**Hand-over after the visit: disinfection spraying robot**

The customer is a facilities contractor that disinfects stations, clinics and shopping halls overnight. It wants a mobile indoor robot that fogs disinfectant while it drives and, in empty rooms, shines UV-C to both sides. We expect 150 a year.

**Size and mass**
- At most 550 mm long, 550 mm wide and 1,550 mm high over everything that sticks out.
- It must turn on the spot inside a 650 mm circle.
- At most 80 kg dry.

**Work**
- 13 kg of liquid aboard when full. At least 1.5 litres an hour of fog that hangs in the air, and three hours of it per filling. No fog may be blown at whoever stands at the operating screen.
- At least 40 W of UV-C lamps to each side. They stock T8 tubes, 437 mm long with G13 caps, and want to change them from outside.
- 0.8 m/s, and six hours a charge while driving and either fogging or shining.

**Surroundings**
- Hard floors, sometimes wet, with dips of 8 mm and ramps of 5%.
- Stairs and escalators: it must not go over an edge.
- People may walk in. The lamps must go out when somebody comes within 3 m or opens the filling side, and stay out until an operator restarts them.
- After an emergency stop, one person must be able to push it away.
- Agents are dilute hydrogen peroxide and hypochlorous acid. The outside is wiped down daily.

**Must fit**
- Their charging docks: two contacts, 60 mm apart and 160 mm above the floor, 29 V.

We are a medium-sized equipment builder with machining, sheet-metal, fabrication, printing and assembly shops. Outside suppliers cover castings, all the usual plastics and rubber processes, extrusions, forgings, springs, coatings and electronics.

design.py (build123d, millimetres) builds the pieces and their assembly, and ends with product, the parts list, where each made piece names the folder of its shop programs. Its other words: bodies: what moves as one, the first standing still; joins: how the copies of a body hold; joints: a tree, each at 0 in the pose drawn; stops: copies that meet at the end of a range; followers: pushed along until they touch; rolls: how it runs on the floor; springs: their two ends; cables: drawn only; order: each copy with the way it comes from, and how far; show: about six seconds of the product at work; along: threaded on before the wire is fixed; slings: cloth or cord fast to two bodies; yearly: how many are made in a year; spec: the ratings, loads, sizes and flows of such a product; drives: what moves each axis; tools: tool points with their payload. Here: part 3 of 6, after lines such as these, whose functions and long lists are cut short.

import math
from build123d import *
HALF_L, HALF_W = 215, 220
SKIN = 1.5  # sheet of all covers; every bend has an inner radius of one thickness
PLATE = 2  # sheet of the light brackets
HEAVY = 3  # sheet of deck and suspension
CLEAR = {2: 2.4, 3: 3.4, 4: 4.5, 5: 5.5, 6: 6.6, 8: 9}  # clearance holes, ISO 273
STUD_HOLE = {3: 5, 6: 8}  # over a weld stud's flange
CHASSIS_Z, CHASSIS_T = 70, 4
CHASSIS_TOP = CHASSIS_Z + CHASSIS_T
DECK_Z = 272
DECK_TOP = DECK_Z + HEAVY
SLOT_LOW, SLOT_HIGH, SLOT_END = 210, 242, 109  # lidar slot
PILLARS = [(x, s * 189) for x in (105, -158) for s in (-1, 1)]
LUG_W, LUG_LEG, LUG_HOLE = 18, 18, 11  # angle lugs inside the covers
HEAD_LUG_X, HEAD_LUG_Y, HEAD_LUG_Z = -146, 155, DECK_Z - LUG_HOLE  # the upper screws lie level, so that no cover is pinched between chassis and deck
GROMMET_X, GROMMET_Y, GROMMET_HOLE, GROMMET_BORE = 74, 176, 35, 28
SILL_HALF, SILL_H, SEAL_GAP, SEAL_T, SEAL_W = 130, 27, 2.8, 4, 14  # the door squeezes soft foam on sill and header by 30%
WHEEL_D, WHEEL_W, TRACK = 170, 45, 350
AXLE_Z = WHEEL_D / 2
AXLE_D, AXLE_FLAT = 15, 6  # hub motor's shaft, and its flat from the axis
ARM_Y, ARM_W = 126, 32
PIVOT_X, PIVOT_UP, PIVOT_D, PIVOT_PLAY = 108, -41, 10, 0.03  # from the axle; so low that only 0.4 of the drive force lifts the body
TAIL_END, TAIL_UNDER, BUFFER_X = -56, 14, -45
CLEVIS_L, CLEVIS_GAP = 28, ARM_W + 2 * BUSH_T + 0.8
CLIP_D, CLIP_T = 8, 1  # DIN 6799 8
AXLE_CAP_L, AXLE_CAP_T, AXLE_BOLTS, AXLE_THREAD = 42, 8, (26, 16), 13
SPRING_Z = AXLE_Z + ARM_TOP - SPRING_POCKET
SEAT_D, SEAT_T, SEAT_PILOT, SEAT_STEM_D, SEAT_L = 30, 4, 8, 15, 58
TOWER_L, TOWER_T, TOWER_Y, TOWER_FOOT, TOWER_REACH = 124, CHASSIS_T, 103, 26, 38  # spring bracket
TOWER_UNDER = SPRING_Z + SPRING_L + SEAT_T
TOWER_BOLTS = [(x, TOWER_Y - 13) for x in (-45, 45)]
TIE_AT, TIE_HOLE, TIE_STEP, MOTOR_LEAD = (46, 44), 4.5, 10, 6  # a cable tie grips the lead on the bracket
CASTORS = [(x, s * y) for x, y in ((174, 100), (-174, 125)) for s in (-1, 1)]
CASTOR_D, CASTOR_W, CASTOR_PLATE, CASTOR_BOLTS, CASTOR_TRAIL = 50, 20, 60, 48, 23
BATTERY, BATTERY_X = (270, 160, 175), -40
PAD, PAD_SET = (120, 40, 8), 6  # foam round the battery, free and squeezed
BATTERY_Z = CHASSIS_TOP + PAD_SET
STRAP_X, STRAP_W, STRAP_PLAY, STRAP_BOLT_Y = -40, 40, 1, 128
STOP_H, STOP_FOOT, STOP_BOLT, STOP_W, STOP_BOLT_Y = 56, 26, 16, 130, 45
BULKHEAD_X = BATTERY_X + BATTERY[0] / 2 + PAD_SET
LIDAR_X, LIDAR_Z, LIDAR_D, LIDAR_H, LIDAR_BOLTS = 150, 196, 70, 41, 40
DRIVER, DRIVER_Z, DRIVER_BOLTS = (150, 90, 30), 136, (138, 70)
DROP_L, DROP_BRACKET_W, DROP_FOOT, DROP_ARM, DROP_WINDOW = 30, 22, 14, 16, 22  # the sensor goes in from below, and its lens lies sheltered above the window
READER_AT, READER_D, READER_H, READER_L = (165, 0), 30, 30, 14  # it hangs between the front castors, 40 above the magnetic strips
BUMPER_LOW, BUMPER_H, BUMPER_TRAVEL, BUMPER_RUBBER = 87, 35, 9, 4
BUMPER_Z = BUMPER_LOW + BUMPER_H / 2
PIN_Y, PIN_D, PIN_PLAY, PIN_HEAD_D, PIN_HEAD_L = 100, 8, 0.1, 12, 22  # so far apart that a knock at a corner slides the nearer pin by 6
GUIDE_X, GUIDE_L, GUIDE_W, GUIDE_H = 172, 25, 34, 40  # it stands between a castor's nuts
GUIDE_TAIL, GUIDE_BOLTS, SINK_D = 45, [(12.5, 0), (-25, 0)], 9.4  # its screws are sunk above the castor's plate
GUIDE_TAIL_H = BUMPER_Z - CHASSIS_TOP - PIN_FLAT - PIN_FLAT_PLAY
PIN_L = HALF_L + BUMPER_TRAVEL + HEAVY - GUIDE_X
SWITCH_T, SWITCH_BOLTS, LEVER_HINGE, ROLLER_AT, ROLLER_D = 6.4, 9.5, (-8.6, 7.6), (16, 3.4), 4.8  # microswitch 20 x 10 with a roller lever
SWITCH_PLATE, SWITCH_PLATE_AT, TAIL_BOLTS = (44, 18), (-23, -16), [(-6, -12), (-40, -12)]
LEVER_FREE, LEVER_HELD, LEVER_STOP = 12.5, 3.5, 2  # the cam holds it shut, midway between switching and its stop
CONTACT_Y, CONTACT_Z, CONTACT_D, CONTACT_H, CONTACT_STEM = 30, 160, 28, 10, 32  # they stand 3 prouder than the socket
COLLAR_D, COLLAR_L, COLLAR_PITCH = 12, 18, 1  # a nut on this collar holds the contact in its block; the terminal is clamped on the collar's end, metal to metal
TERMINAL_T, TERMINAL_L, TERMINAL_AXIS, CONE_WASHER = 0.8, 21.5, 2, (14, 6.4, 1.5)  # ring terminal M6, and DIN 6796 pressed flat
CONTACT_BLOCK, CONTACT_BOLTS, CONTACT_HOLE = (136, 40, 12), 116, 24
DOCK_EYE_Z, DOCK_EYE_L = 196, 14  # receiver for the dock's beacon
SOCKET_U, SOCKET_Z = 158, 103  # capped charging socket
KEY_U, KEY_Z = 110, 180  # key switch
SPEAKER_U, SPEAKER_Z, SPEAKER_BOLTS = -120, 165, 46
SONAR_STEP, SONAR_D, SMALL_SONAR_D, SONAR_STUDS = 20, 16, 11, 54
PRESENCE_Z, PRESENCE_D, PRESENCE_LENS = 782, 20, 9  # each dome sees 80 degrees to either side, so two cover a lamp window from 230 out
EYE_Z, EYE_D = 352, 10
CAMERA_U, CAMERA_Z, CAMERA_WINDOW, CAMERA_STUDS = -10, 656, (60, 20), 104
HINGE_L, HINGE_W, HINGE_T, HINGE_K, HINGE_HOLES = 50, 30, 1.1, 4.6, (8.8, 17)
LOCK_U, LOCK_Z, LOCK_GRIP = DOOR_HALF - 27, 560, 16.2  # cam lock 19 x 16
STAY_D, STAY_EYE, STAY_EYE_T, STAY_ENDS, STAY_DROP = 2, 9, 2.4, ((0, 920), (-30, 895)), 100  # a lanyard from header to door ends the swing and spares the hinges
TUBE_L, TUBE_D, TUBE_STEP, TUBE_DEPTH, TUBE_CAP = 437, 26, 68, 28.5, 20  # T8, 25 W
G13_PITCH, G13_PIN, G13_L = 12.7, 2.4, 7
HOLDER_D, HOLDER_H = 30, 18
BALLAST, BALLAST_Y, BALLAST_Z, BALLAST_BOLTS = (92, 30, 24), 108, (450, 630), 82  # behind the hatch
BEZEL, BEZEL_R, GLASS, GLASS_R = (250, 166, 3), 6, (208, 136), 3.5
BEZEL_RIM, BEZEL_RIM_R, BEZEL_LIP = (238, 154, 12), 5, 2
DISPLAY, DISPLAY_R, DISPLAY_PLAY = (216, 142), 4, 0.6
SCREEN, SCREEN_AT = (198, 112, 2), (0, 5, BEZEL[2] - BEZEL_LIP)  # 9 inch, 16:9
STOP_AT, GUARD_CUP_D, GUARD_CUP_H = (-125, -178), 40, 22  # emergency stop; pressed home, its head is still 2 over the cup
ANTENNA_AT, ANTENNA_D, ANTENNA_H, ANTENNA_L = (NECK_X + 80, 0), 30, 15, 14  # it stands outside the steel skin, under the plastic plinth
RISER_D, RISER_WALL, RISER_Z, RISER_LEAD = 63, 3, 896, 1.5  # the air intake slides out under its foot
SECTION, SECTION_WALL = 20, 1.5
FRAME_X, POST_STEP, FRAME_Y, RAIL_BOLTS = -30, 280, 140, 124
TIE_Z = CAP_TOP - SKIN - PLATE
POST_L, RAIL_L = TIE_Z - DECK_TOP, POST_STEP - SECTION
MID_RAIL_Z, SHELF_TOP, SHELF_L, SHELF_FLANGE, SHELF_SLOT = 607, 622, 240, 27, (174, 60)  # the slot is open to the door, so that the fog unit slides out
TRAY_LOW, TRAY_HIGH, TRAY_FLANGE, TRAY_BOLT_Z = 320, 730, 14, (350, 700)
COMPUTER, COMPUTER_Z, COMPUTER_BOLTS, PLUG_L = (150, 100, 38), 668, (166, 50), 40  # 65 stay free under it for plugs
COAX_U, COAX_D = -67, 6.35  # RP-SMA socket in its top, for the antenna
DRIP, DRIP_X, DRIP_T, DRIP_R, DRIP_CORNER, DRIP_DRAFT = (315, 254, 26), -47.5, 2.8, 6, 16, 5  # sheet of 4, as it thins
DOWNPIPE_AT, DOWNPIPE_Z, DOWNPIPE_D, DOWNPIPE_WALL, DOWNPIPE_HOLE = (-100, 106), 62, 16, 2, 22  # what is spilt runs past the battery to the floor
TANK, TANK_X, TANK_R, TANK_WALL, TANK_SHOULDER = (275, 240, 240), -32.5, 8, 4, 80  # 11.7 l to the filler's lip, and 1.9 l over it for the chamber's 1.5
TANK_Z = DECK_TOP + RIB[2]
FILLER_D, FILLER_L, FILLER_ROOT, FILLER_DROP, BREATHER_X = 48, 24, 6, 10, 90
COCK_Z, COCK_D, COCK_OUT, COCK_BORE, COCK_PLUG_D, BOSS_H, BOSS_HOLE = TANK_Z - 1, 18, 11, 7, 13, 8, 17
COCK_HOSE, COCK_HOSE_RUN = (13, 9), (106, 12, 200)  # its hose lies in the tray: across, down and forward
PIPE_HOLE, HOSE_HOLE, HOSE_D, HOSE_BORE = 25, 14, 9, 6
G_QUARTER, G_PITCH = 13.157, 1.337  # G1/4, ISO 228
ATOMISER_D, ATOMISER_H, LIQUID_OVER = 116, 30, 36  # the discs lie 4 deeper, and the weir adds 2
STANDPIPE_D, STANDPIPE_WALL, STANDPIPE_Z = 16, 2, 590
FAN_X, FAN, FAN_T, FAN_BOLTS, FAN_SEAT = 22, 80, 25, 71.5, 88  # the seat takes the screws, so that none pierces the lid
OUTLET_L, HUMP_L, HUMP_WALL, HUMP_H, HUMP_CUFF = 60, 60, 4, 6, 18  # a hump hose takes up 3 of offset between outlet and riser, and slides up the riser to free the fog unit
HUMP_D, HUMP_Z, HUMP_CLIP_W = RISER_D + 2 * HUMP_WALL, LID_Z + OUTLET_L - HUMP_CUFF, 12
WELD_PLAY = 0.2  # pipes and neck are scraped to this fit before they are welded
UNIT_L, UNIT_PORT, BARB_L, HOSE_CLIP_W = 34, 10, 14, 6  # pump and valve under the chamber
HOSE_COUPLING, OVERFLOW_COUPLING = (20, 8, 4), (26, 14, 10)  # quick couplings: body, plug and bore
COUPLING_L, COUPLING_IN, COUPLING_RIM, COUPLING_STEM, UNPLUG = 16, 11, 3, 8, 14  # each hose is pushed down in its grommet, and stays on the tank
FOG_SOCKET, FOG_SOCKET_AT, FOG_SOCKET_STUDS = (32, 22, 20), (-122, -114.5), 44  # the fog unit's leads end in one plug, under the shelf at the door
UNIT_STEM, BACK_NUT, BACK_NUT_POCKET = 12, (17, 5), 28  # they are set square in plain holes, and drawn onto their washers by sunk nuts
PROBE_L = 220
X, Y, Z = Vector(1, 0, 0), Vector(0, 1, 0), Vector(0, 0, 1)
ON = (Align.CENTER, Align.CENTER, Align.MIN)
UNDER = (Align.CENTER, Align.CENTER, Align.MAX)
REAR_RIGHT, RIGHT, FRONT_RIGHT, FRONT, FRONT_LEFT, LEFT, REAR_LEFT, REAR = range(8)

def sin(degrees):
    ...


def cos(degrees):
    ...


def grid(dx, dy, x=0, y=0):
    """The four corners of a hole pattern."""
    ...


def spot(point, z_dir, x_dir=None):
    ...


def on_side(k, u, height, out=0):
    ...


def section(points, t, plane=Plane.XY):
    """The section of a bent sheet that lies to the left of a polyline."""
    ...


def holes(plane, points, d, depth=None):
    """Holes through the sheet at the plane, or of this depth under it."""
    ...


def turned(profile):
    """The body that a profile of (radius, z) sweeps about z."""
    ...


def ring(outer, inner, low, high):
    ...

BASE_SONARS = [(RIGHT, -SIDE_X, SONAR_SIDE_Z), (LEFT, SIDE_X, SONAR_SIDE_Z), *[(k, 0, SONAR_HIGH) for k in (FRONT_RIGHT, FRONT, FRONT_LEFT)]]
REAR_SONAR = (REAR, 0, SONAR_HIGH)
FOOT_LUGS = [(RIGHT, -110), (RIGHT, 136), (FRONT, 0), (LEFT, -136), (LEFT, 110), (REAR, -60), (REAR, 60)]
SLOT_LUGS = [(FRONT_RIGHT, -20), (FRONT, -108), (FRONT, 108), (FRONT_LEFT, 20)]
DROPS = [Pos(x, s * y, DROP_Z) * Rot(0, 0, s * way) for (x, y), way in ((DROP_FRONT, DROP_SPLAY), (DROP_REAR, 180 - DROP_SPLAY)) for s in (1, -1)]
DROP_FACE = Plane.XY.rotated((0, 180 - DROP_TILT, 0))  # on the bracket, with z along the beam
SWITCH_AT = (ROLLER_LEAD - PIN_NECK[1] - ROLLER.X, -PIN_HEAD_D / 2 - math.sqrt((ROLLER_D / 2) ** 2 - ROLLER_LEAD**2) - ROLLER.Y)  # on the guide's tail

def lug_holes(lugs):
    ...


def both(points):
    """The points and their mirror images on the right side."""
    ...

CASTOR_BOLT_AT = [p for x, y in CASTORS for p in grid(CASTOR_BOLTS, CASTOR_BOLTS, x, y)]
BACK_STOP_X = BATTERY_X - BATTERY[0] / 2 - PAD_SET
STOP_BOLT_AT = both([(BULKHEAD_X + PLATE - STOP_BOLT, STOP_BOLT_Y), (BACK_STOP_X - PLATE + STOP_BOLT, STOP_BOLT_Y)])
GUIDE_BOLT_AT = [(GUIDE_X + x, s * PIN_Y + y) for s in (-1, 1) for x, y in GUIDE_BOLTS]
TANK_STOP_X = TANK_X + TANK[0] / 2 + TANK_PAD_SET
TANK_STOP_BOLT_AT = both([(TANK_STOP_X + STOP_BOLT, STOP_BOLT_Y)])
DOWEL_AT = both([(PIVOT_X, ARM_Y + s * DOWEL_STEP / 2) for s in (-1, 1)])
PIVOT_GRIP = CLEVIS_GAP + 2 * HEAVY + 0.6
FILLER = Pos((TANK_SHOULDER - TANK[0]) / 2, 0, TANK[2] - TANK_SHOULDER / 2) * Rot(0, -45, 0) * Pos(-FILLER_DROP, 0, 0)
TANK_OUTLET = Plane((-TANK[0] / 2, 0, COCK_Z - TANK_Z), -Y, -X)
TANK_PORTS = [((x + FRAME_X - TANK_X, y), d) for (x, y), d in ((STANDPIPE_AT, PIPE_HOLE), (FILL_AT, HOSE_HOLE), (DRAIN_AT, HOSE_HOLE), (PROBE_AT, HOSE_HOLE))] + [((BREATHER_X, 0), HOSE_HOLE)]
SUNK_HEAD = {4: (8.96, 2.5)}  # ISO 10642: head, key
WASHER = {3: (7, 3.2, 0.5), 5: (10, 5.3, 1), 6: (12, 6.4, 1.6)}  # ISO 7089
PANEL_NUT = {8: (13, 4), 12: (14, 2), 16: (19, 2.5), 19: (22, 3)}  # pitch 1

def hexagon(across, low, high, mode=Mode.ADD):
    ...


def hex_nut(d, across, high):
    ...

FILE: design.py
def make_cable_tie():
    """Drawn tight through two holes of a sheet under z = 0, round a lead that lies along x."""
    wide, deep = TIE_STEP + 2.5 - TIE_HOLE, TOWER_T + MOTOR_LEAD
    with BuildPart() as tie:
        with BuildSketch(Plane.YZ):
            with Locations((0, deep / 2 - TOWER_T)):
                RectangleRounded(wide, deep + 2, 1.1)
                RectangleRounded(wide - 2, deep, 0.1, mode=Mode.SUBTRACT)
        extrude(amount=1.25, both=True)
        with Locations((0, 0, MOTOR_LEAD + 0.5)):
            Box(4.5, 4.5, 3.5, align=ON)
    return tie.part


# Hub motor: the origin lies in the middle of the tyre, z points outward

RIM_D, GAP_D, STACK, HUB_HALF = 130, 112, 22, 18
AXLE_END, AXLE_COLLAR = ARM_Y - ARM_W / 2 - TRACK / 2, ARM_Y + ARM_W / 2 - TRACK / 2
BEARING_D, BEARING_W, BEARING_AT = 32, 9, (-21, 10)  # 6002-2RS


def make_hub_shaft():
    r = AXLE_D / 2
    with BuildPart() as shaft:
        add(turned([(4, AXLE_END), (r - 0.5, AXLE_END), (r, AXLE_END + 0.5), (r, AXLE_COLLAR), (r + 2, AXLE_COLLAR), (r + 2, AXLE_COLLAR + 4), (r, AXLE_COLLAR + 4),
                    (r, BEARING_AT[0] + BEARING_W), (10, BEARING_AT[0] + BEARING_W), (10, BEARING_AT[1]), (r, BEARING_AT[1]), (r, BEARING_AT[1] + BEARING_W), (0, BEARING_AT[1] + BEARING_W), (0, -4), (4, -4)]))
        with Locations((AXLE_FLAT, 0, AXLE_END)):
            Box(r, AXLE_D, ARM_W, align=(Align.MIN, Align.CENTER, Align.MIN), mode=Mode.SUBTRACT)
    return shaft.part


def make_hub_stator():
    with BuildPart() as stator:
        add(turned([(10, -2), (35, -2), (35, -STACK / 2), (GAP_D / 2, -STACK / 2), (GAP_D / 2, STACK / 2), (35, STACK / 2), (35, 2), (10, 2)]))
        with BuildSketch():
            with PolarLocations(GAP_D / 2 - 1, 27):
                Rectangle(6, 2.5)
        extrude(amount=STACK, both=True, mode=Mode.SUBTRACT)
    return stator.part


def make_hub_winding():
    return ring(GAP_D - 8, 78, STACK / 2, STACK / 2 + 5)


def make_hub_brake():
    return ring(66, 42, -12, -2)


def make_hub_encoder():
    return ring(56, 24, 2, 7)


def make_hub_rim():
    with BuildPart() as rim:
        add(ring(RIM_D, GAP_D + 7, -HUB_HALF, HUB_HALF))
        with BuildSketch():  # magnets
            with PolarLocations(GAP_D / 2 + 2.2, 30):
                Rectangle(3.2, 10)
        extrude(amount=STACK / 2, both=True)
    return rim.part


def make_hub_inner_cover():
    seat, low = BEARING_D / 2, BEARING_AT[0]
    return turned([(RIM_D / 2, -HUB_HALF), (seat + 4, -HUB_HALF), (seat + 4, -14), (33, -14), (33, -12.3), (seat, -12.3), (seat, low), (13, low), (13, low - 5), (seat + 3, low - 5), (seat + 6, low - 0.5), (RIM_D / 2, low - 0.5)])


def make_hub_outer_cover():
    seat, high, face = BEARING_D / 2, BEARING_AT[1] + BEARING_W, WHEEL_W / 2
    with BuildPart() as cover:
        add(turned([(0, face), (seat + 8, face), (seat + 12, face - 1.5), (RIM_D / 2, face - 1.5), (RIM_D / 2, HUB_HALF), (seat + 4, HUB_HALF), (seat + 4, 8), (seat, 8), (seat, high), (12, high), (12, high + 1), (0, high + 1)]))
        with Locations((0, 0, face - 1.5)):  # screw heads
            with PolarLocations(RIM_D / 2 - 4.5, 6):
                Cylinder(3, 1.5, align=ON)
    return cover.part


def make_hub_bearing():
    return ring(BEARING_D, AXLE_D + 0.1, 0, BEARING_W)


def make_hub_seal():
    low, lip = BEARING_AT[0] - 5, AXLE_D / 2 - 0.6
    return turned([(13, low), (13, low + 4.5), (lip + 1.5, low + 4.5), (lip, low + 3), (lip, low + 1.5), (lip + 1.5, low)])


def make_tyre():
    with BuildPart() as tyre:
        add(ring(WHEEL_D, RIM_D, -WHEEL_W / 2, WHEEL_W / 2))
        fillet(edges().filter_by(GeomType.CIRCLE).group_by(SortBy.RADIUS)[-1], 9)
        add([ring(WHEEL_D + 2, WHEEL_D - 4, z - 1, z + 1) for z in (-7, 7)], mode=Mode.SUBTRACT)
    return tyre.part


# Castor: the plate seats at z = 0 and the wheel trails at -x

CASTOR_AXLE = (-CASTOR_TRAIL, 0, CASTOR_D / 2 - CHASSIS_Z)


def make_castor_plate():
    with BuildPart() as plate:
        with BuildSketch():
            RectangleRounded(CASTOR_PLATE, CASTOR_PLATE, 5)
        extrude(amount=-2)
        holes(Plane.XY, grid(CASTOR_BOLTS, CASTOR_BOLTS), 6.2)
        add(turned([(0, -2), (14.4, -2), (18.4, -5.6), (4, -5.6), (4, -12.2), (5.8, -12.2), (3.6, -14), (0, -14)]))  # upper race and king pin
    return plate.part


def make_castor_fork():
    half, top = CASTOR_W / 2 + 4.5, -10
    with BuildPart() as fork:
        extrude(section([(half, -CHASSIS_Z), (half, top), (-half, top), (-half, -CHASSIS_Z)], 2, Plane.YZ), amount=CASTOR_D, both=True)
        with BuildSketch(Plane.XZ):
            with Locations(CASTOR_AXLE[::2]):
                Circle(8)
            with Locations((0, top - 4)):
                Rectangle(40, 8)
            make_hull()
        extrude(amount=CASTOR_D, both=True, mode=Mode.INTERSECT)
        add(turned([(0, top), (20, top), (18.4, top + 4), (0, top + 4)]))  # lower race
        holes(Plane.XY.offset(top), [(0, 0)], 8.2)
        with Locations(spot(CASTOR_AXLE, Y)):
            Cylinder(3, 2 * half + 8)
        for s in (-1, 1):  # bolt head and nut
            with BuildSketch(Plane(Vector(CASTOR_AXLE) + Y * s * half, X, Y * s)):
                RegularPolygon(4.8, 6, major_radius=False)
            extrude(amount=4)
    return fork.part


def make_castor_wheel():
    with BuildPart() as wheel:
        with Locations(spot(CASTOR_AXLE, Y)):
            Cylinder(CASTOR_D / 2, CASTOR_W)
            fillet(edges().filter_by(GeomType.CIRCLE), 3)
            Cylinder(7.4, CASTOR_W + 4.6)
            Cylinder(3.1, 2 * CASTOR_W, mode=Mode.SUBTRACT)
    return wheel.part


# Electric units

def flanged_case(size, flange_size, bolts, d, t=2):
    """A case on a thin base with its screw holes."""
    with BuildPart() as case:
        Box(*flange_size, t, align=ON)
        Box(*size, align=ON)
        holes(Plane.XY, bolts, d)
    return case.part


def sockets(plane, points, size, depth=5):
    """Keyed sockets sunk in a face."""
    with BuildSketch(plane) as sketch:
        with Locations(*points):
            Trapezoid(*size, 75)
    extrude(sketch.sketch, amount=-depth, mode=Mode.SUBTRACT)


BATTERY_SOCKET = (-105, 145)  # in reach from behind


def make_battery():
    with BuildPart() as battery:
        Box(*BATTERY, align=ON)
        fillet(edges().filter_by(Axis.Z), 5)
        sockets(Plane.XZ.offset(BATTERY[1] / 2), [BATTERY_SOCKET], (24, 12))
    return battery.part


def make_wheel_driver():
    long, wide, high = DRIVER
    with BuildPart() as driver:
        add(flanged_case((long - 24, wide, high), (long, wide), grid(*DRIVER_BOLTS), CLEAR[4]))
        with Locations((0, 0, high)):
            with GridLocations(8, 0, 13, 1):  # cooling ribs
                Box(4, wide, 8, mode=Mode.SUBTRACT)
        for s in (-1, 1):
            sockets(Plane((s * (long / 2 - 12), 0, 0), Y * s, X * s), [(-12, 18), (12, 18)], (18, 10))
    return driver.part


def make_lidar():
    with BuildPart() as lidar:
        r = LIDAR_D / 2
        add(turned([(0, 0), (r, 0), (r, 20), (r - 3, 20), (r - 3, 21), (r - 1, 21), (r - 1, LIDAR_H - 3), (r - 4, LIDAR_H), (0, LIDAR_H)]))
        holes(Plane.YZ.offset(r), [(s * 10, 31) for s in (-1, 1)], 10, 6)  # laser and receiver
        holes(Plane((0, 0, 0), X, -Z), grid(LIDAR_BOLTS, LIDAR_BOLTS), 3, 6)
    return lidar.part


def make_computer():
    long, wide, high = COMPUTER
    with BuildPart() as computer:
        add(flanged_case(COMPUTER, (COMPUTER_BOLTS[0] + 12, wide), grid(*COMPUTER_BOLTS), CLEAR[4]))
        with Locations((0, 0, high)):
            with GridLocations(9, 0, 15, 1):
                Box(5, wide, 14, mode=Mode.SUBTRACT)
        for s in (-1, 1):
            sockets(Plane((0, s * wide / 2, 0), X * -s, Y * s), [(u, 18) for u in (-50, -17, 17, 50)], (16, 8))
        holes(Plane((COAX_U, wide / 2, 18), X, Y), [(0, 0)], COAX_D, 5)
    return computer.part


def make_ballast():
    long, wide, high = BALLAST
    with BuildPart() as ballast:
        add(flanged_case((long - 22, wide, high), (long, wide), [(s * BALLAST_BOLTS / 2, 0) for s in (-1, 1)], CLEAR[4]))
        sockets(Plane.XY.offset(high), [(s * 25, 0) for s in (-1, 1)], (14, 7))
    return ballast.part


def stud_ears(points):
    """Holes that take a weld stud's flange, in a unit that lies behind a sheet."""
    holes(Plane.XY, points, CLEAR[3])
    holes(Plane.XY, points, STUD_HOLE[3], 1.2)


EAR_T, SONAR_BODY = 3, (40, 20, 13)
SONAR_TOP = (0, SONAR_BODY[1] / 2, -SONAR_BODY[2] / 2)


def make_sonar(d):
    """It lies behind the sheet at z = 0; the two transducers end flush with the sheet's face."""
    with BuildPart() as sonar:
        Box(SONAR_STUDS + 10, SONAR_BODY[1], EAR_T, align=UNDER)
        Box(*SONAR_BODY, align=UNDER)
        with GridLocations(SONAR_STEP, 0, 2, 1):
            Cylinder(d / 2, SKIN, align=ON)
        stud_ears([(s * SONAR_STUDS / 2, 0) for s in (-1, 1)])
        sockets(Plane((0, 0, -SONAR_BODY[2]), X, -Z), [(0, 0)], (11, 5))
        sockets(Plane(SONAR_TOP, X, Y), [(0, 0)], (11, 5))  # the side sonars use this one, clear of the tyres
    return sonar.part


def make_sonar_can():
    return ring(SONAR_D, SONAR_D - 6, 0, SKIN)


def make_camera():
    with BuildPart() as camera:
        Box(CAMERA_STUDS + 10, 24, EAR_T, align=UNDER)
        Box(CAMERA_STUDS - 14, 24, 25, align=UNDER)
        with BuildSketch():
            RectangleRounded(*CAMERA_WINDOW, 2)
        extrude(amount=SKIN)
        holes(Plane.XY.offset(SKIN), [(u, 0) for u in (-20, 0, 20)], 8, 0.5)
        stud_ears([(s * CAMERA_STUDS / 2, 0) for s in (-1, 1)])
        sockets(Plane((0, 0, -25), X, -Z), [(0, 0)], (11, 5))
    return camera.part


def make_speaker():
    with BuildPart() as speaker:
        with BuildSketch():
            RectangleRounded(SPEAKER_BOLTS + 10, SPEAKER_BOLTS + 10, 5)
        extrude(amount=-EAR_T)
        add(turned([(0, -EAR_T), (24, -EAR_T), (14, -17), (20, -17), (20, -30), (0, -30)]))
        add(turned([(0, 0), (23, 0), (8, -10), (0, -7)]), mode=Mode.SUBTRACT)
        stud_ears(grid(SPEAKER_BOLTS, SPEAKER_BOLTS))
    return speaker.part


def panel_unit(head, high, d, length, lens=0):
    """A round unit with its head on the panel at z = 0 and its thread behind."""
    with BuildPart() as unit:
        add(turned([(0, high), (head / 2 - 0.8, high), (head / 2, high - 0.8), (head / 2, 0), (d / 2, 0), (d / 2, -length), (0, -length)]))
        if lens:
            holes(Plane.XY.offset(high), [(0, 0)], lens, high / 2)
    return unit.part


def make_presence_sensor():
    return panel_unit(PRESENCE_D, 2, 16, 18, PRESENCE_LENS)


def make_thermal_sensor():
    return panel_unit(PRESENCE_D, 2, 16, 18, PRESENCE_LENS)


def make_presence_lens():
    with BuildPart() as lens:
        with Locations((0, 0, 1)):
            Cylinder(PRESENCE_LENS / 2, 1, align=ON)
        with Locations((0, 0, 2)):
            Sphere(PRESENCE_LENS / 2, arc_size1=0, align=ON)
    return lens.part


def make_eye():
    return panel_unit(EYE_D, 1.5, 8, 16, 4)


def make_drop_sensor():
    return panel_unit(16, 2, 12, DROP_L, 8)


def make_strip_reader():
    return panel_unit(READER_D, READER_H, 12, READER_L)


def make_dock_receiver():
    return panel_unit(16, 2, 12, DOCK_EYE_L, 10)


def make_antenna():
    return panel_unit(ANTENNA_D, ANTENNA_H, 12, ANTENNA_L)


def make_charge_socket():
    return panel_unit(20, 19, 16, 14)

def make_key_switch():
    with BuildPart() as switch:
        add(panel_unit(22, 4, 19, 26, 12))
        with Locations((0, 0, 2)):
            Box(2, 8, 16, align=UNDER, mode=Mode.SUBTRACT)
    return switch.part


def make_panel_nut(d):
    return hex_nut(d, *PANEL_NUT[d])


def make_display():
    with BuildPart() as display:
        with BuildSketch(Plane.XY.offset(-BEZEL_RIM[2])):
            RectangleRounded(*DISPLAY, DISPLAY_R)
        extrude(amount=BEZEL_RIM[2] + BEZEL[2] - BEZEL_LIP)
        with Locations(SCREEN_AT):
            Box(SCREEN[0] + 2, SCREEN[1] + 2, SCREEN[2], align=UNDER, mode=Mode.SUBTRACT)
        sockets(Plane((0, 0, -BEZEL_RIM[2]), X, -Z), [(u, 0) for u in (-20, 20)], (16, 8))
    return display.part


def make_display_glass():
    with BuildPart() as glass:
        with Locations(SCREEN_AT):
            Box(*SCREEN, align=UNDER)
    return glass.part


def make_stop_cup():
    with BuildPart() as cup:
        add(turned([(8.1, 0), (GUARD_CUP_D / 2, 0), (GUARD_CUP_D / 2, GUARD_CUP_H), (GUARD_CUP_D / 2 - 2.5, GUARD_CUP_H), (GUARD_CUP_D / 2 - 2.5, 1), (8.1, 1)]))
        with BuildSketch(Plane.XZ):  # open at both sides for finger and thumb
            with Locations((0, GUARD_CUP_H + 2)):
                RectangleRounded(29, 32, 4)
        extrude(amount=GUARD_CUP_D, both=True, mode=Mode.SUBTRACT)
    return cup.part


def make_stop_body():
    with BuildPart() as body:
        add(turned([(6.7, 5), (9, 5), (10, 4), (10, 0), (8, 0), (8, -9.5), (0, -9.5), (0, 0), (6.7, 0)]))
    return body.part


def make_stop_contacts():
    with BuildPart() as contacts:
        with Locations((0, 0, -9.5)):
            Box(20, 20, 6, align=UNDER)
            with GridLocations(8.8, 0, 2, 1):
                Box(8.5, 17.8, 18.5, align=UNDER)
            with GridLocations(8.8, 13.3, 2, 2):
                Box(2.8, 0.5, 24.5, align=UNDER)
    return contacts.part


def make_stop_head():
    with BuildPart() as head:
        add(turned([(0, 4.2), (6.55, 4.2), (6.55, 13), (15, 13), (15, 27), (0, 27)]))
        fillet(edges().group_by(Axis.Z)[-1].filter_by(GeomType.CIRCLE), 7)
    return head.part


def make_switch_case():
    with BuildPart() as case:
        with Locations((0, 2.2, 0)):
            Box(19.8, 10.2, SWITCH_T, align=ON)
        with Locations(*[(x, -6.1, SWITCH_T / 2) for x in (-8, 0.8, 8)]):  # terminals
            Box(0.5, 6.4, 3.2)
        holes(Plane.XY.offset(SWITCH_T), [(s * SWITCH_BOLTS / 2, 0) for s in (-1, 1)], 2.35, SWITCH_T)
        with Locations((*LEVER_HINGE, SWITCH_T / 2)):
            Cylinder(0.65, 3.8, mode=Mode.SUBTRACT)
    return case.part


def make_switch_lever():
    with BuildPart() as lever:
        with Locations(Pos(*LEVER_HINGE, SWITCH_T / 2) * Rot(0, 0, LEVER_HELD)):
            Cylinder(0.6, 3.6)
            Box(ROLLER_AT[0], 0.3, 3.6, align=(Align.MIN, Align.CENTER, Align.CENTER))
            with Locations(ROLLER_AT):
                Box(2, ROLLER_AT[1], 3.6, align=(Align.CENTER, Align.MAX, Align.CENTER))
                Cylinder(ROLLER_D / 2, 3)
    return lever.part


def make_reed_case():
    with BuildPart() as case:
        Box(28, 12, 7, align=ON)
        fillet(edges().filter_by(Axis.Z), 1.5)
    return case.part


def make_lamp_tube():
    return ring(TUBE_D, TUBE_D - 2, TUBE_CAP - TUBE_L / 2, TUBE_L / 2 - TUBE_CAP)


def make_lamp_cap():
    """G13 cap; the pins point to -z and lie along x."""
    with BuildPart() as cap:
        Cylinder(TUBE_D / 2 + 1.5, TUBE_CAP, align=ON)
        with GridLocations(G13_PITCH, 0, 2, 1):
            Cylinder(G13_PIN / 2, G13_L, align=UNDER)
        Cylinder(3, TUBE_CAP + 18, align=ON)  # stem of the electrode
    return cap.part


def make_lamp_holder():
    """G13 holder: the pins go in through the slot at +y and turn into the ring groove."""
    groove = HOLDER_H - G13_L - 0.5
    with BuildPart() as holder:
        add(turned([(0, HOLDER_H), (HOLDER_D / 2, HOLDER_H), (HOLDER_D / 2, 3), (HOLDER_D / 2 + 5, 1.5), (HOLDER_D / 2 + 5, 0), (8, 0), (8, -9), (0, -9)]))
        add(ring(G13_PITCH + G13_PIN, G13_PITCH - G13_PIN, groove, HOLDER_H), mode=Mode.SUBTRACT)
        with Locations((0, -G13_PITCH / 2, groove)):
            Box(2.8, HOLDER_D, G13_L + 1, align=(Align.CENTER, Align.MIN, Align.MIN), mode=Mode.SUBTRACT)
    return holder.part


# Door fittings

def hinge_leaf(way, knuckles):
    step, wide = HINGE_L / 5, (HINGE_W - HINGE_K) / 2 - 0.2
    with BuildPart() as leaf:
        with Locations((way * (HINGE_W - wide) / 2, 0, 0)):
            Box(wide, HINGE_L, HINGE_T, align=ON)
        for k in knuckles:
            with Locations((way * (HINGE_K / 4 + 0.1), (k - 2) * step, 0)):
                Box(HINGE_K / 2 + 0.2, step - 0.15, HINGE_T, align=ON)
            with Locations(spot((0, (k - 2) * step, HINGE_K / 2), Y)):
                Cylinder(HINGE_K / 2, step - 0.15)
        holes(Plane.XY, [(way * HINGE_HOLES[0], s * HINGE_HOLES[1]) for s in (-1, 1)], 3.3)
        with Locations(spot((0, 0, HINGE_K / 2), Y)):
            Cylinder(1.2 if way < 0 else 1.23, HINGE_L, mode=Mode.ADD if way < 0 else Mode.SUBTRACT)
    return leaf.part


def make_hinge_fixed_leaf():
    return hinge_leaf(-1, (0, 2, 4))


def make_hinge_moving_leaf():
    return hinge_leaf(1, (1, 3))


def make_lock_barrel():
    with BuildPart() as barrel:
        add(ring(19, 13.1, -16, 0))
        Box(19, 16, 32, mode=Mode.INTERSECT)
        add(turned([(6.55, 0), (11.5, 0), (11.5, 1.5), (10.5, 2.5), (6.55, 2.5)]))
    return barrel.part


def make_lock_plug():
    with BuildPart() as plug:
        add(turned([(0, 2.5), (6.5, 2.5), (6.5, -LOCK_GRIP), (0, -LOCK_GRIP)]))
        Box(2.3, 7.8, 27, mode=Mode.SUBTRACT)
    return plug.part


def make_lock_cam():
    with BuildPart() as cam:
        with BuildSketch(Plane.XY.offset(-LOCK_GRIP)):
            Circle(8)
            Rectangle(35, 16, align=(Align.MIN, Align.CENTER))
            fillet(vertices().group_by(Axis.X)[-1], 3)
        extrude(amount=-3)
        with BuildSketch(Plane.YZ.offset(10)):  # ramps draw the door onto its seals
            for s in (-1, 1):
                Polygon((s * 3, -LOCK_GRIP), (s * 8, -LOCK_GRIP), (s * 8, -LOCK_GRIP - 2.2), align=None)
        extrude(amount=25, dir=X, mode=Mode.SUBTRACT)
        hexagon(8, -LOCK_GRIP - 6.5, -LOCK_GRIP - 3)
    return cam.part


STAY_AT = [on_side(REAR, u, z, -SKIN - depth) for (u, z), depth in zip(STAY_ENDS, (SEAL_GAP + PLATE, 0))]  # its stud on the header, and its rivet in the door


def make_door_stay():
    """Hangs in a loop between its two eyes; the origin lies at the header's stud."""
    eyes = [Pos(-STAY_AT[0].position) * place for place in STAY_AT]
    a, b = [(eye * Pos(0, 1 - STAY_EYE / 2, -STAY_EYE_T / 2)).position for eye in eyes]
    low = [Vector(end.X, end.Y, -STAY_DROP) for end in (a, b)]
    with BuildPart() as stay:
        with BuildLine() as path:
            Line(a, low[0])
            ThreePointArc(low[0], (low[0] + low[1]) / 2 - Z * (low[0] - low[1]).length / 2, low[1])
            Line(low[1], b)
        with BuildSketch(Plane(a, X, -Z)):
            Circle(STAY_D / 2)
        sweep(path=path.line)
        add([eyes[0] * ring(STAY_EYE, STUD_HOLE[3], -STAY_EYE_T, 0), eyes[1] * ring(STAY_EYE, 3.3, -HINGE_T, 0)])
    return stay.part


# Bought parts of the fog unit

def make_atomiser():
    with BuildPart() as atomiser:
        add(turned([(0, ATOMISER_H), (ATOMISER_D / 2 - 3, ATOMISER_H), (ATOMISER_D / 2, ATOMISER_H - 3), (ATOMISER_D / 2, 0), (8, 0), (8, -18), (0, -18)]))
        holes(Plane.XY.offset(ATOMISER_H), [(36 * cos(a), 36 * sin(a)) for a in range(0, 360, 60)], 20, 4)  # ceramic discs
    return atomiser.part


def barb(bore, length):
    """A tail for a hose of this bore, from z = 0 down."""
    r = bore / 2
    return turned([(0, 0), (r + 0.25, 0), (r + 0.25, 4 - length), (r + 0.6, 4 - length), (r - 0.2, -length), (0, -length)])


def wet_unit(drive_d, drive_l, top):
    """A body under the chamber floor with a G1/4 stem above, a G1/4 port below, and its motor or coil along y."""
    with BuildPart() as unit:
        Box(30, 30, UNIT_L, align=UNDER)
        fillet(edges().filter_by(Axis.Z), 5)
        with Locations(spot((0, 15, -UNIT_L / 2), Y)):
            Cylinder(drive_d / 2, drive_l, align=ON)
        Cylinder(G_QUARTER / 2, UNIT_STEM, align=ON)
        if top > UNIT_STEM:
            add(spot((0, 0, UNIT_STEM), -Z) * barb(HOSE_BORE, top - UNIT_STEM))
        holes(Plane.XY.offset(top), [(0, 0)], HOSE_COUPLING[2], top + UNIT_L)
        holes(Plane((0, 0, -UNIT_L), X, -Z), [(0, 0)], G_QUARTER, UNIT_PORT)
    return unit.part


def make_pump():
    return wet_unit(29, 52, UNIT_STEM + BARB_L)


def make_drain_valve():
    return wet_unit(26, 32, UNIT_STEM)


def coupling(size, top):
    """A socket that hangs under z = 0, with the profile of its upper end; the thumb latch faces the door. Its O-ring is left out"""
    body, plug, bore = [d / 2 for d in size]
    mouth, floor = -COUPLING_L, COUPLING_IN - COUPLING_L
    latch = [(plug, mouth + 2), (plug - 0.5, mouth + 3), (plug, mouth + 3)]
    with BuildPart() as socket:
        add(turned([*top, (body, mouth), (plug + 0.5, mouth), (plug, mouth + 0.5), *latch, (plug, floor), (bore, floor)]))
        with Locations((-body, 0, mouth + 1)):
            Box(5, 10, 8, align=ON)
    return socket.part


def make_hose_socket():
    body, _, bore = [d / 2 for d in HOSE_COUPLING]
    return coupling(HOSE_COUPLING, [(bore, COUPLING_STEM), (G_QUARTER / 2, COUPLING_STEM), (G_QUARTER / 2, 0), (body, 0)])


def make_overflow_socket():
    (body, _, bore), seat = [d / 2 for d in OVERFLOW_COUPLING], (STANDPIPE_D + WELD_PLAY) / 2
    return coupling(OVERFLOW_COUPLING, [(bore, 0), (seat, 0), (seat, COUPLING_STEM), (body, COUPLING_STEM)])


def make_coupling_plug(size, hose, tail):
    """The origin lies in its socket's mouth."""
    body, r, _ = [d / 2 for d in size]
    groove = [(r, 1.5), (r - 0.5, 1.5), (r - 0.5, 3), (r, 3)]
    with BuildPart() as plug:
        add(turned([(0, -COUPLING_RIM), (body - 3, -COUPLING_RIM), (body - 3, 0), (r, 0), *groove, (r, COUPLING_IN - 1.5), (r - 0.8, COUPLING_IN), (0, COUPLING_IN)]))
        add(Pos(0, 0, -COUPLING_RIM) * barb(hose, tail))
        holes(Plane.XY.offset(COUPLING_IN), [(0, 0)], size[2], COUPLING_IN + COUPLING_RIM + tail)
    return plug.part


def make_hump_hose():
    bore, out, cuff = RISER_D / 2 - 0.25, HUMP_D / 2, HUMP_L - HUMP_CUFF
    with BuildPart() as hose:
        with BuildSketch(Plane.XZ):
            with BuildLine():
                Polyline((bore, HUMP_CUFF + 2), (bore, 0), (out, 0), (out, HUMP_CUFF))
                ThreePointArc((out, HUMP_CUFF), (out + HUMP_H, HUMP_L / 2), (out, cuff))
                Polyline((out, cuff), (out, HUMP_L), (bore, HUMP_L), (bore, cuff - 2))
                ThreePointArc((bore, cuff - 2), (bore + HUMP_H, HUMP_L / 2), (bore, HUMP_CUFF + 2))
            make_face()
        revolve(axis=Axis.Z)
    return hose.part


FOG_SOCKET_Z = 6 - FOG_SOCKET[2]  # of its two mouths


def make_fog_socket():
    with BuildPart() as socket:
        Box(FOG_SOCKET_STUDS + 10, FOG_SOCKET[1], EAR_T, align=UNDER)
        Box(*FOG_SOCKET, align=UNDER)
        stud_ears([(s * FOG_SOCKET_STUDS / 2, 0) for s in (-1, 1)])
        for s in (-1, 1):
            sockets(Plane((s * FOG_SOCKET[0] / 2, 0, FOG_SOCKET_Z), Y * s, X * s), [(0, 0)], (18, 9))
    return socket.part


def make_back_nut():
    return hex_nut(G_QUARTER, *BACK_NUT)


def make_level_probe():
    return turned([(0, 16), (9, 16), (9, 2.2), (HOSE_D / 2, 2.2), (HOSE_D / 2, 3 - PROBE_L), (0, -PROBE_L)])


def make_breather():
    return turned([(1.5, 12), (7, 12), (8, 11), (8, 2.2), (HOSE_D / 2, 2.2), (HOSE_D / 2, -7), (HOSE_D / 2 - 1, -8), (1.5, -8)])


def make_tank_boss():
    bore, pilot = G_QUARTER / 2, BOSS_HOLE / 2
    return turned([(bore, BOSS_H), (11, BOSS_H), (11, 0), (pilot, 0), (pilot, -TANK_WALL), (bore, -TANK_WALL)])


def cock_passage():
    """From the plug's axis to the stem at -z, and to the barb at +x."""
    with BuildPart() as passage:
        with Locations(spot((0, 0, 0), -Z), spot((0, 0, 0), X)):
            Cylinder(COCK_BORE / 2, 2 * COCK_D, align=ON)
        Cylinder(COCK_BORE / 2 + 0.5, COCK_BORE + 1, rotation=(90, 0, 0))
    return passage.part


def make_drain_cock():
    """An angle cock; the origin lies in the middle of its plug, which stands along y."""
    with BuildPart() as cock:
        Box(COCK_D, COCK_D, COCK_D)
        fillet(edges().filter_by(Axis.Y), 2)
        Cylinder(G_QUARTER / 2, COCK_OUT + 10, align=UNDER)
        with Locations(spot((0, 0, 0), X)):
            Cylinder(COCK_HOSE[1] / 2 + 0.25, COCK_D / 2 + BARB_L, align=ON)
        holes(Plane((0, COCK_D / 2, 0), X, Y), [(0, 0)], COCK_PLUG_D + 0.1, COCK_D - 2)
        add(cock_passage(), mode=Mode.SUBTRACT)
    return cock.part


def make_cock_lever():
    """Plug and lever, shut; open, the lever stands in the door's way."""
    with BuildPart() as lever:
        with Locations(spot((0, 2.1 - COCK_D / 2, 0), Y)):
            Cylinder(COCK_PLUG_D / 2, COCK_D, align=ON)
        with BuildSketch(Plane((0, COCK_D / 2 + 1, 0), X, Y)):
            with Locations((12, 0)):
                SlotCenterToCenter(24, 8)
        extrude(amount=5)
        add(Rot(0, 90, 0) * cock_passage(), mode=Mode.SUBTRACT)
    return lever.part


def make_cock_hose():
    """As it lies in the tray, in the cock's frame."""
    across, down, forward = COCK_HOSE_RUN
    with BuildPart() as hose:
        with BuildLine() as path:
            FilletPolyline((COCK_D / 2, 0, 0), (COCK_D + BARB_L, 0, 0), (across, -down, 0), (across, -down, -forward), radius=3 * COCK_HOSE[0])
        with BuildSketch(Plane.YZ.offset(COCK_D / 2)):
            Circle(COCK_HOSE[0] / 2)
            Circle(COCK_HOSE[1] / 2, mode=Mode.SUBTRACT)
        sweep(path=path.line)
    return hose.part


def make_filler_plug():
    """Pushed into the filler neck, where two ribs grip and seal."""
    bore = FILLER_D / 2 - TANK_WALL
    ribs = [point for z in (-3, -8) for point in ((bore, z), (bore + 0.7, z), (bore, z - 3))]
    return turned([(0, 8), (FILLER_D / 2 + 2, 8), (FILLER_D / 2 + 3, 7), (FILLER_D / 2 + 3, 0), (bore, 0), *ribs, (bore, -12), (bore - 1.5, -15), (bore - 4, -15), (bore - 4, 3), (0, 3)])


def make_fan_frame():
    with BuildPart() as frame:
        with BuildSketch(Plane.XY, Plane.XY.offset(FAN_T - 4)):
            RectangleRounded(FAN, FAN, 3.5)
        extrude(amount=4)
        Cylinder(FAN / 2 - 0.2, FAN_T, align=ON)
        with GridLocations(FAN_BOLTS, FAN_BOLTS, 2, 2):  # ribbed corners take the screws' load
            Cylinder(3.5, FAN_T, align=ON)
        Cylinder(38.2, FAN_T, align=ON, mode=Mode.SUBTRACT)
        Cylinder(17.5, 3, align=ON)
        for way in (0, 90):  # struts
            Box(FAN - 2, 4, 3, rotation=(0, 0, way), align=ON)
        holes(Plane.XY.offset(FAN_T), grid(FAN_BOLTS, FAN_BOLTS), 4.3, FAN_T)
    return frame.part


def make_fan_rotor():
    with BuildPart() as rotor:
        with Locations((0, 0, 3.4)):
            Cylinder(17.5, FAN_T - 4, align=ON)
        with PolarLocations(25, 7):
            with Locations(Pos(0, 0, 14) * Rot(45, 0, 0)):
                Box(21, 22, 1.2)
    return rotor.part


# Where the pieces lie

PLACES = {}
FLIP = Rot(180, 0, 0)
SIDES = (1, -1)  # left, right


def put(name, *places):
    """Adds copies of a piece, and gives their names."""
    known = PLACES.setdefault(name, [])
    known += places
    return [f"{name}-{n + 1}" for n in range(len(known) - len(places), len(known))]


def place_of(copy):
    name, number = copy.rsplit("-", 1)
    return PLACES[name][int(number) - 1]


def like(copies, *moves):
    """The places of these copies, each moved on in its own frame."""
    return [place_of(copy) * move for copy in copies for move in moves or [Pos(0, 0, 0)]]


def over(points, z):
    return [Pos(x, y, z) for x, y in points]


def under(points, z):
    return [Pos(x, y, z) * FLIP for x, y in points]


def pair(step):
    return [(-step / 2, 0), (step / 2, 0)]


def on_studs(units, points, stud="Weld stud M3"):
    """Weld studs and nuts for units that lie behind a sheet."""
    return put(stud, *like(units, *under(points, 0))), put("Lock nut M3", *like(units, *under(points, -EAR_T)))


def clinched(screws, d, grip):
    """A clinch nut for each screw, this far under its head."""
    return put(f"Clinch nut M{d}", *like(screws, Pos(0, 0, -grip) * FLIP))


def panel_nuts(units, d, grip):
    return put(f"Panel nut M{d}", *like(units, Pos(0, 0, -grip) * FLIP))


# Chassis, castors and wheels
chassis = put("Chassis", Pos(0, 0, CHASSIS_Z))
castor_plates, castor_forks, castor_wheels = [put(name, *over(CASTORS, CHASSIS_Z)) for name in ("Castor plate", "Castor fork", "Castor wheel")]
castor_screws = put("Screw M6x12", *under(CASTOR_BOLT_AT, CHASSIS_Z - 2))
castor_nuts = clinched(castor_screws, 6, 2 + CHASSIS_T)
arms = put("Swing arm", *[Pos(0, s * ARM_Y, AXLE_Z) for s in SIDES])
bushes = put("Bush", *like(arms, *[spot((PIVOT_X, s * ARM_W / 2, PIVOT_UP), Y * s) for s in SIDES]))
clevises = put("Clevis", *under([(PIVOT_X, s * ARM_Y) for s in SIDES], CHASSIS_Z))
dowels = put("Spring pin", *over(DOWEL_AT[::-1], CHASSIS_Z - HEAVY))
pivot_pins = put("Pivot pin", *[spot((PIVOT_X, s * (ARM_Y + CLEVIS_GAP / 2 + HEAVY), AXLE_Z + PIVOT_UP), Y * s, Z) for s in SIDES])
clips = put("Clip", *like(pivot_pins, Pos(0, 0, -PIVOT_GRIP - CLIP_T - 0.05)))
HUBS = [spot((0, s * TRACK / 2, AXLE_Z), Y * s, -Z) for s in SIDES]
hub_fixed = [sum((put(name, hub) for name in ("Hub shaft", "Hub stator", "Hub brake", "Hub encoder")), []) + put("Hub winding", hub, hub * FLIP) for hub in HUBS]
hub_turning = [sum((put(name, hub) for name in ("Hub rim", "Tyre", "Hub inner cover", "Hub outer cover", "Hub seal")), []) + put("Hub bearing", *[hub * Pos(0, 0, z) for z in BEARING_AT]) for hub in HUBS]
axle_caps = put("Axle cap", *like(arms, Pos(0, 0, -AXLE_FLAT)))
axle_screws = put("Cap screw M5x20", *like(axle_caps, *under(grid(*AXLE_BOLTS), -AXLE_CAP_T)))
wheel_springs = put("Wheel spring", *[Pos(0, s * ARM_Y, SPRING_Z) for s in SIDES])
towers = put("Spring bracket", *[Rot(0, 0, way) * Pos(0, TOWER_Y, CHASSIS_TOP) for way in (0, 180)])
tower_screws = put("Screw M6x12", *under(both(TOWER_BOLTS)[::-1], CHASSIS_Z))
tower_nuts = clinched(tower_screws, 6, CHASSIS_T + TOWER_T)
lead_ties = put("Cable tie", *[spot((TIE_AT[0], s * TOWER_Y, CHASSIS_TOP + TIE_AT[1]), Y * -s, X) for s in SIDES])
seats = put("Spring seat", *[Pos(0, s * ARM_Y, TOWER_UNDER) for s in SIDES])
seat_screws = put("Screw M6x16", *like(seats, Pos(0, 0, TOWER_T)))
BUFFERS = like(seats, Pos(0, 0, -SEAT_L)) + under([(BUFFER_X, s * ARM_Y) for s in SIDES], CHASSIS_TOP)
buffer_studs, buffers = put("Buffer stud", *BUFFERS), put("Buffer", *BUFFERS)
buffer_nuts = put("Lock nut M4", *like(buffers[2:], Pos(0, 0, CHASSIS_T)))
drop_brackets = put("Drop bracket", *DROPS)
drop_sensors = put("Drop sensor", *like(drop_brackets, Location(DROP_FACE)))
drop_nuts = panel_nuts(drop_sensors, 12, PLATE)
strip_reader = put("Strip reader", *under([READER_AT], CHASSIS_Z))
reader_nut = panel_nuts(strip_reader, 12, CHASSIS_T)

# Bumper
guides = put("Bumper guide", *[Pos(GUIDE_X, s * PIN_Y, CHASSIS_TOP) for s in SIDES])
guide_screws = put("Sunk screw M4x16", *under(GUIDE_BOLT_AT, CHASSIS_Z + (SINK_D - SUNK_HEAD[4][0]) / 2))
bumper_pins = put("Bumper pin", *[spot((GUIDE_X, s * PIN_Y, BUMPER_Z), X, -Z) for s in SIDES])
bumper_springs = put("Bumper spring", *like(bumper_pins, Pos(0, 0, GUIDE_L)))
switch_plates = put("Switch plate", *like(guides, Pos(0, 0, GUIDE_TAIL_H)))
plate_washers = put("Washer M3", *like(switch_plates, *over(TAIL_BOLTS, PLATE)))
plate_screws = put("Screw M3x10", *like(plate_washers, Pos(0, 0, WASHER[3][2])))
SWITCHES = like(switch_plates, Pos(*SWITCH_AT, PLATE))
switches, levers = put("Switch case", *SWITCHES), put("Switch lever", *SWITCHES)
switch_screws = put("Cap screw M2x10", *like(switches, *over(pair(SWITCH_BOLTS), SWITCH_T)))
bumper_bar, bumper_rubber = put("Bumper bar", Pos(0, 0, BUMPER_LOW)), put("Bumper rubber", Pos(0, 0, BUMPER_LOW))
bumper_washers = put("Washer M3", *like(bumper_pins, Pos(0, 0, PIN_L)))
bumper_screws = put("Screw M3x8", *like(bumper_washers, Pos(0, 0, WASHER[3][2])))

# Battery, driver and lidar
bulkhead = put("Bulkhead", Pos(BULKHEAD_X, 0, CHASSIS_TOP))
battery_stop = put("Battery stop", Pos(BACK_STOP_X, 0, CHASSIS_TOP))
stop_screws = put("Screw M5x8", *under(sorted(STOP_BOLT_AT), CHASSIS_Z))
stop_nuts = clinched(stop_screws, 5, CHASSIS_T + PLATE)
lidar = put("Lidar", Pos(LIDAR_X, 0, LIDAR_Z))
lidar_screws = put("Screw M3x6", *like(lidar, *under(grid(LIDAR_BOLTS, LIDAR_BOLTS), -PLATE)))
driver = put("Wheel driver", spot((BULKHEAD_X + PLATE, 0, DRIVER_Z), X, Y))
driver_screws = put("Screw M4x6", *like(driver, *over(grid(*DRIVER_BOLTS), 2)))
driver_nuts = clinched(driver_screws, 4, 2 + PLATE)
floor_pads = put("Pad", *[spot((BATTERY_X + s * BATTERY[0] / 3, 0, CHASSIS_TOP), Z, Y) for s in SIDES])
end_pads = put("Pad", *[spot((x, 0, CHASSIS_TOP + STOP_H - PAD[1] / 2 - 4), X * s, Y) for x, s in ((BULKHEAD_X, -1), (BACK_STOP_X, 1))])
top_pad = put("Pad", spot((STRAP_X, 0, BATTERY_Z + BATTERY[2] + PAD_SET), -Z, Y))
battery = put("Battery", Pos(BATTERY_X, 0, BATTERY_Z))
battery_strap = put("Battery strap", Pos(STRAP_X, 0, TOWER_UNDER + TOWER_T))
strap_screws = put("Screw M5x8", *like(battery_strap, *over([(0, s * STRAP_BOLT_Y) for s in SIDES], PLATE)))
strap_nuts = clinched(strap_screws, 5, PLATE + TOWER_T)

# Deck and base covers
pillars = put("Pillar", *over(PILLARS, CHASSIS_TOP))
pillar_screws, deck_screws = put("Screw M8x16", *under(PILLARS, CHASSIS_Z)), put("Screw M8x16", *over(PILLARS, DECK_TOP))
deck = put("Deck", Pos(0, 0, DECK_Z))
deck_grommets = put("Deck grommet", *over(both([(GROMMET_X, GROMMET_Y)]), DECK_TOP))
tank_stop = put("Battery stop", Pos(TANK_STOP_X + PLATE, 0, DECK_TOP))  # the same angle stops the tank in front
tank_stop_screws = put("Screw M5x8", *under(TANK_STOP_BOLT_AT, DECK_Z))
tank_stop_nuts = clinched(tank_stop_screws, 5, HEAVY + PLATE)
front_cover, rear_cover = put("Front cover", Pos(0, 0, CHASSIS_Z)), put("Rear cover", Pos(0, 0, CHASSIS_Z))
front_lugs, rear_lugs = [put("Lug", *[on_side(k, u, CHASSIS_TOP, -SKIN) * Rot(0, 0, 180) for k, u in FOOT_LUGS if (k == REAR) == rear]) for rear in (False, True)]
head_lugs = put("Lug", *[spot((HEAD_LUG_X, s * (HALF_W - SKIN), HEAD_LUG_Z), Y * s, Z * -s) for s in SIDES])
deck_lugs = put("Lug", *[spot((HEAD_LUG_X, s * (HALF_W - SKIN - LUG_HOLE), DECK_Z), Z, -Y) for s in SIDES], *[spot((SKIN - HALF_L, s * HEAD_LUG_Y, DECK_Z), Z, Y) for s in SIDES])
slot_lugs = put("Lug", *[on_side(k, u, SLOT_LOW - SKIN, -SKIN) for k, u in SLOT_LUGS])
slot_floor = put("Slot floor", Pos(0, 0, SLOT_LOW - SKIN))
slot_screws = put("Screw M4x6", *over(lug_holes(SLOT_LUGS), SLOT_LOW))
front_screws, rear_screws = [put("Screw M4x8", *under(lug_holes([lug for lug in FOOT_LUGS if (lug[0] == REAR) == rear]), CHASSIS_Z)) for rear in (False, True)]
front_top_screws = put("Screw M4x8", *like(head_lugs, spot((0, PLATE, -LUG_HOLE), Y)))
rear_top_screws = put("Screw M4x8", *like(deck_lugs[2:], spot((0, SKIN, -LUG_HOLE), Y)))
front_lug_nuts = clinched(front_screws, 4, CHASSIS_T + PLATE) + clinched(slot_screws, 4, SKIN + PLATE) + clinched(front_top_screws, 4, 2 * PLATE)
rear_lug_nuts, deck_lug_nuts = clinched(rear_screws, 4, CHASSIS_T + PLATE), clinched(rear_top_screws, 4, SKIN + PLATE)
base_sonars = put("Base sonar", *[on_side(k, u, z, -SKIN) for k, u, z in BASE_SONARS + [REAR_SONAR]])
sonar_cans = put("Sonar can", *like(base_sonars, *over(pair(SONAR_STEP), 0)))
(base_studs, base_nuts), (rear_studs, rear_stud_nuts) = [on_studs(some, pair(SONAR_STUDS)) for some in (base_sonars[:-1], base_sonars[-1:])]
speaker = put("Speaker", on_side(REAR, SPEAKER_U, SPEAKER_Z, -SKIN))
speaker_studs, speaker_nuts = on_studs(speaker, grid(SPEAKER_BOLTS, SPEAKER_BOLTS))
contact_block = put("Contact block", on_side(REAR, 0, CONTACT_Z, CONTACT_BLOCK[2]))
contacts = put("Contact", *like(contact_block, *over(pair(2 * CONTACT_Y), 0)))
collar_nuts = panel_nuts(contacts, COLLAR_D, CONTACT_BLOCK[2])
terminals = put("Ring terminal", *like(contacts, spot((0, 0, -COLLAR_L), -Z, Y)))
contact_washers = put("Washer M6", *like(terminals, Pos(0, 0, TERMINAL_T)))
spring_washers = put("Spring washer", *like(contact_washers, Pos(0, 0, WASHER[6][2])))
contact_nuts = put("Lock nut M6", *like(spring_washers, Pos(0, 0, CONE_WASHER[2])))
block_screws = put("Screw M4x10", *like(contact_block, *under(pair(CONTACT_BOLTS), -CONTACT_BLOCK[2] - SKIN)))
charge_socket, key_switch = put("Charge socket", on_side(REAR, SOCKET_U, SOCKET_Z)), put("Key switch", on_side(REAR, KEY_U, KEY_Z))
dock_receiver = put("Dock receiver", on_side(REAR, 0, DOCK_EYE_Z))
rear_nuts = panel_nuts(charge_socket, 16, SKIN) + panel_nuts(key_switch, 19, SKIN) + panel_nuts(dock_receiver, 12, SKIN)

# Frame, tank and fog unit
posts = [put("Post", *over([(FRAME_X + x, s * FRAME_Y) for x, _ in pair(POST_STEP)], DECK_TOP)) for s in SIDES]
rails = [put("Rail", *[spot((FRAME_X - RAIL_L / 2, s * FRAME_Y, z), X, bolts) for z, bolts in ((DECK_TOP + SECTION / 2, Z), (MID_RAIL_Z, Y), (TIE_Z - SECTION / 2, Z))]) for s in SIDES]
SLEEVE_PAIR = [RAIL_L / 2 + x for x, _ in pair(RAIL_BOLTS)]
sleeves = [[(sleeve, tube) for name, tube, heights in (("Sleeve", low, SLEEVE_PAIR), ("Sleeve", top, SLEEVE_PAIR), ("Threaded sleeve", low, [RAIL_L / 2]), ("Threaded sleeve", mid, SLEEVE_PAIR),
                                                       ("Threaded sleeve", rear, [TRAY_BOLT_Z[0] - DECK_TOP]), ("Threaded sleeve", front, [z - DECK_TOP for z in TRAY_BOLT_Z]))
            for sleeve in put(name, *like([tube], *[spot((-SECTION / 2, 0, z), X) for z in heights]))] for (low, mid, top), (rear, front) in zip(rails, posts)]
drip_tray, tank = put("Drip tray", Pos(DRIP_X, 0, DECK_TOP)), put("Tank", Pos(TANK_X, 0, TANK_Z))
downpipe = put("Downpipe", Pos(*DOWNPIPE_AT, DOWNPIPE_Z))
tank_boss = put("Tank boss", *like(tank, Location(TANK_OUTLET)))

cock, cock_lever, cock_hose = [put(name, *like(tank_boss, Pos(0, 0, BOSS_H + COCK_OUT))) for name in ("Drain cock", "Cock lever", "Cock hose")]
cock_clip = put("Cock clip", *like(cock, spot(((COCK_D + BARB_L) / 2, 0, 0), X, -Y)))
pipe_grommet = put("Pipe grommet", *like(tank, Pos(*TANK_PORTS[0][0], TANK[2])))
hose_grommets = put("Hose grommet", *like(tank, *over([point for point, d in TANK_PORTS[1:]], TANK[2])))
level_probe, breather = put("Level probe", *like(hose_grommets[2:3])), put("Breather", *like(hose_grommets[3:]))
filler_plug = put("Filler plug", *like(tank, FILLER * Pos(0, 0, FILLER_L)))
tank_strap = put("Tank strap", Pos(FRAME_X, 0, DECK_TOP + SECTION))
band_screws = put("Screw M6x16", *like(tank_strap, *over(both([(0, FRAME_Y)]), SKIN)))
tank_bar = put("Tank bar", spot((FRAME_X - POST_STEP / 2 - SECTION / 2, 0, TRAY_BOLT_Z[0]), -X, Y))
bar_screws = put("Screw M6x16", *like(tank_bar, *over(pair(2 * FRAME_Y), HEAVY)))
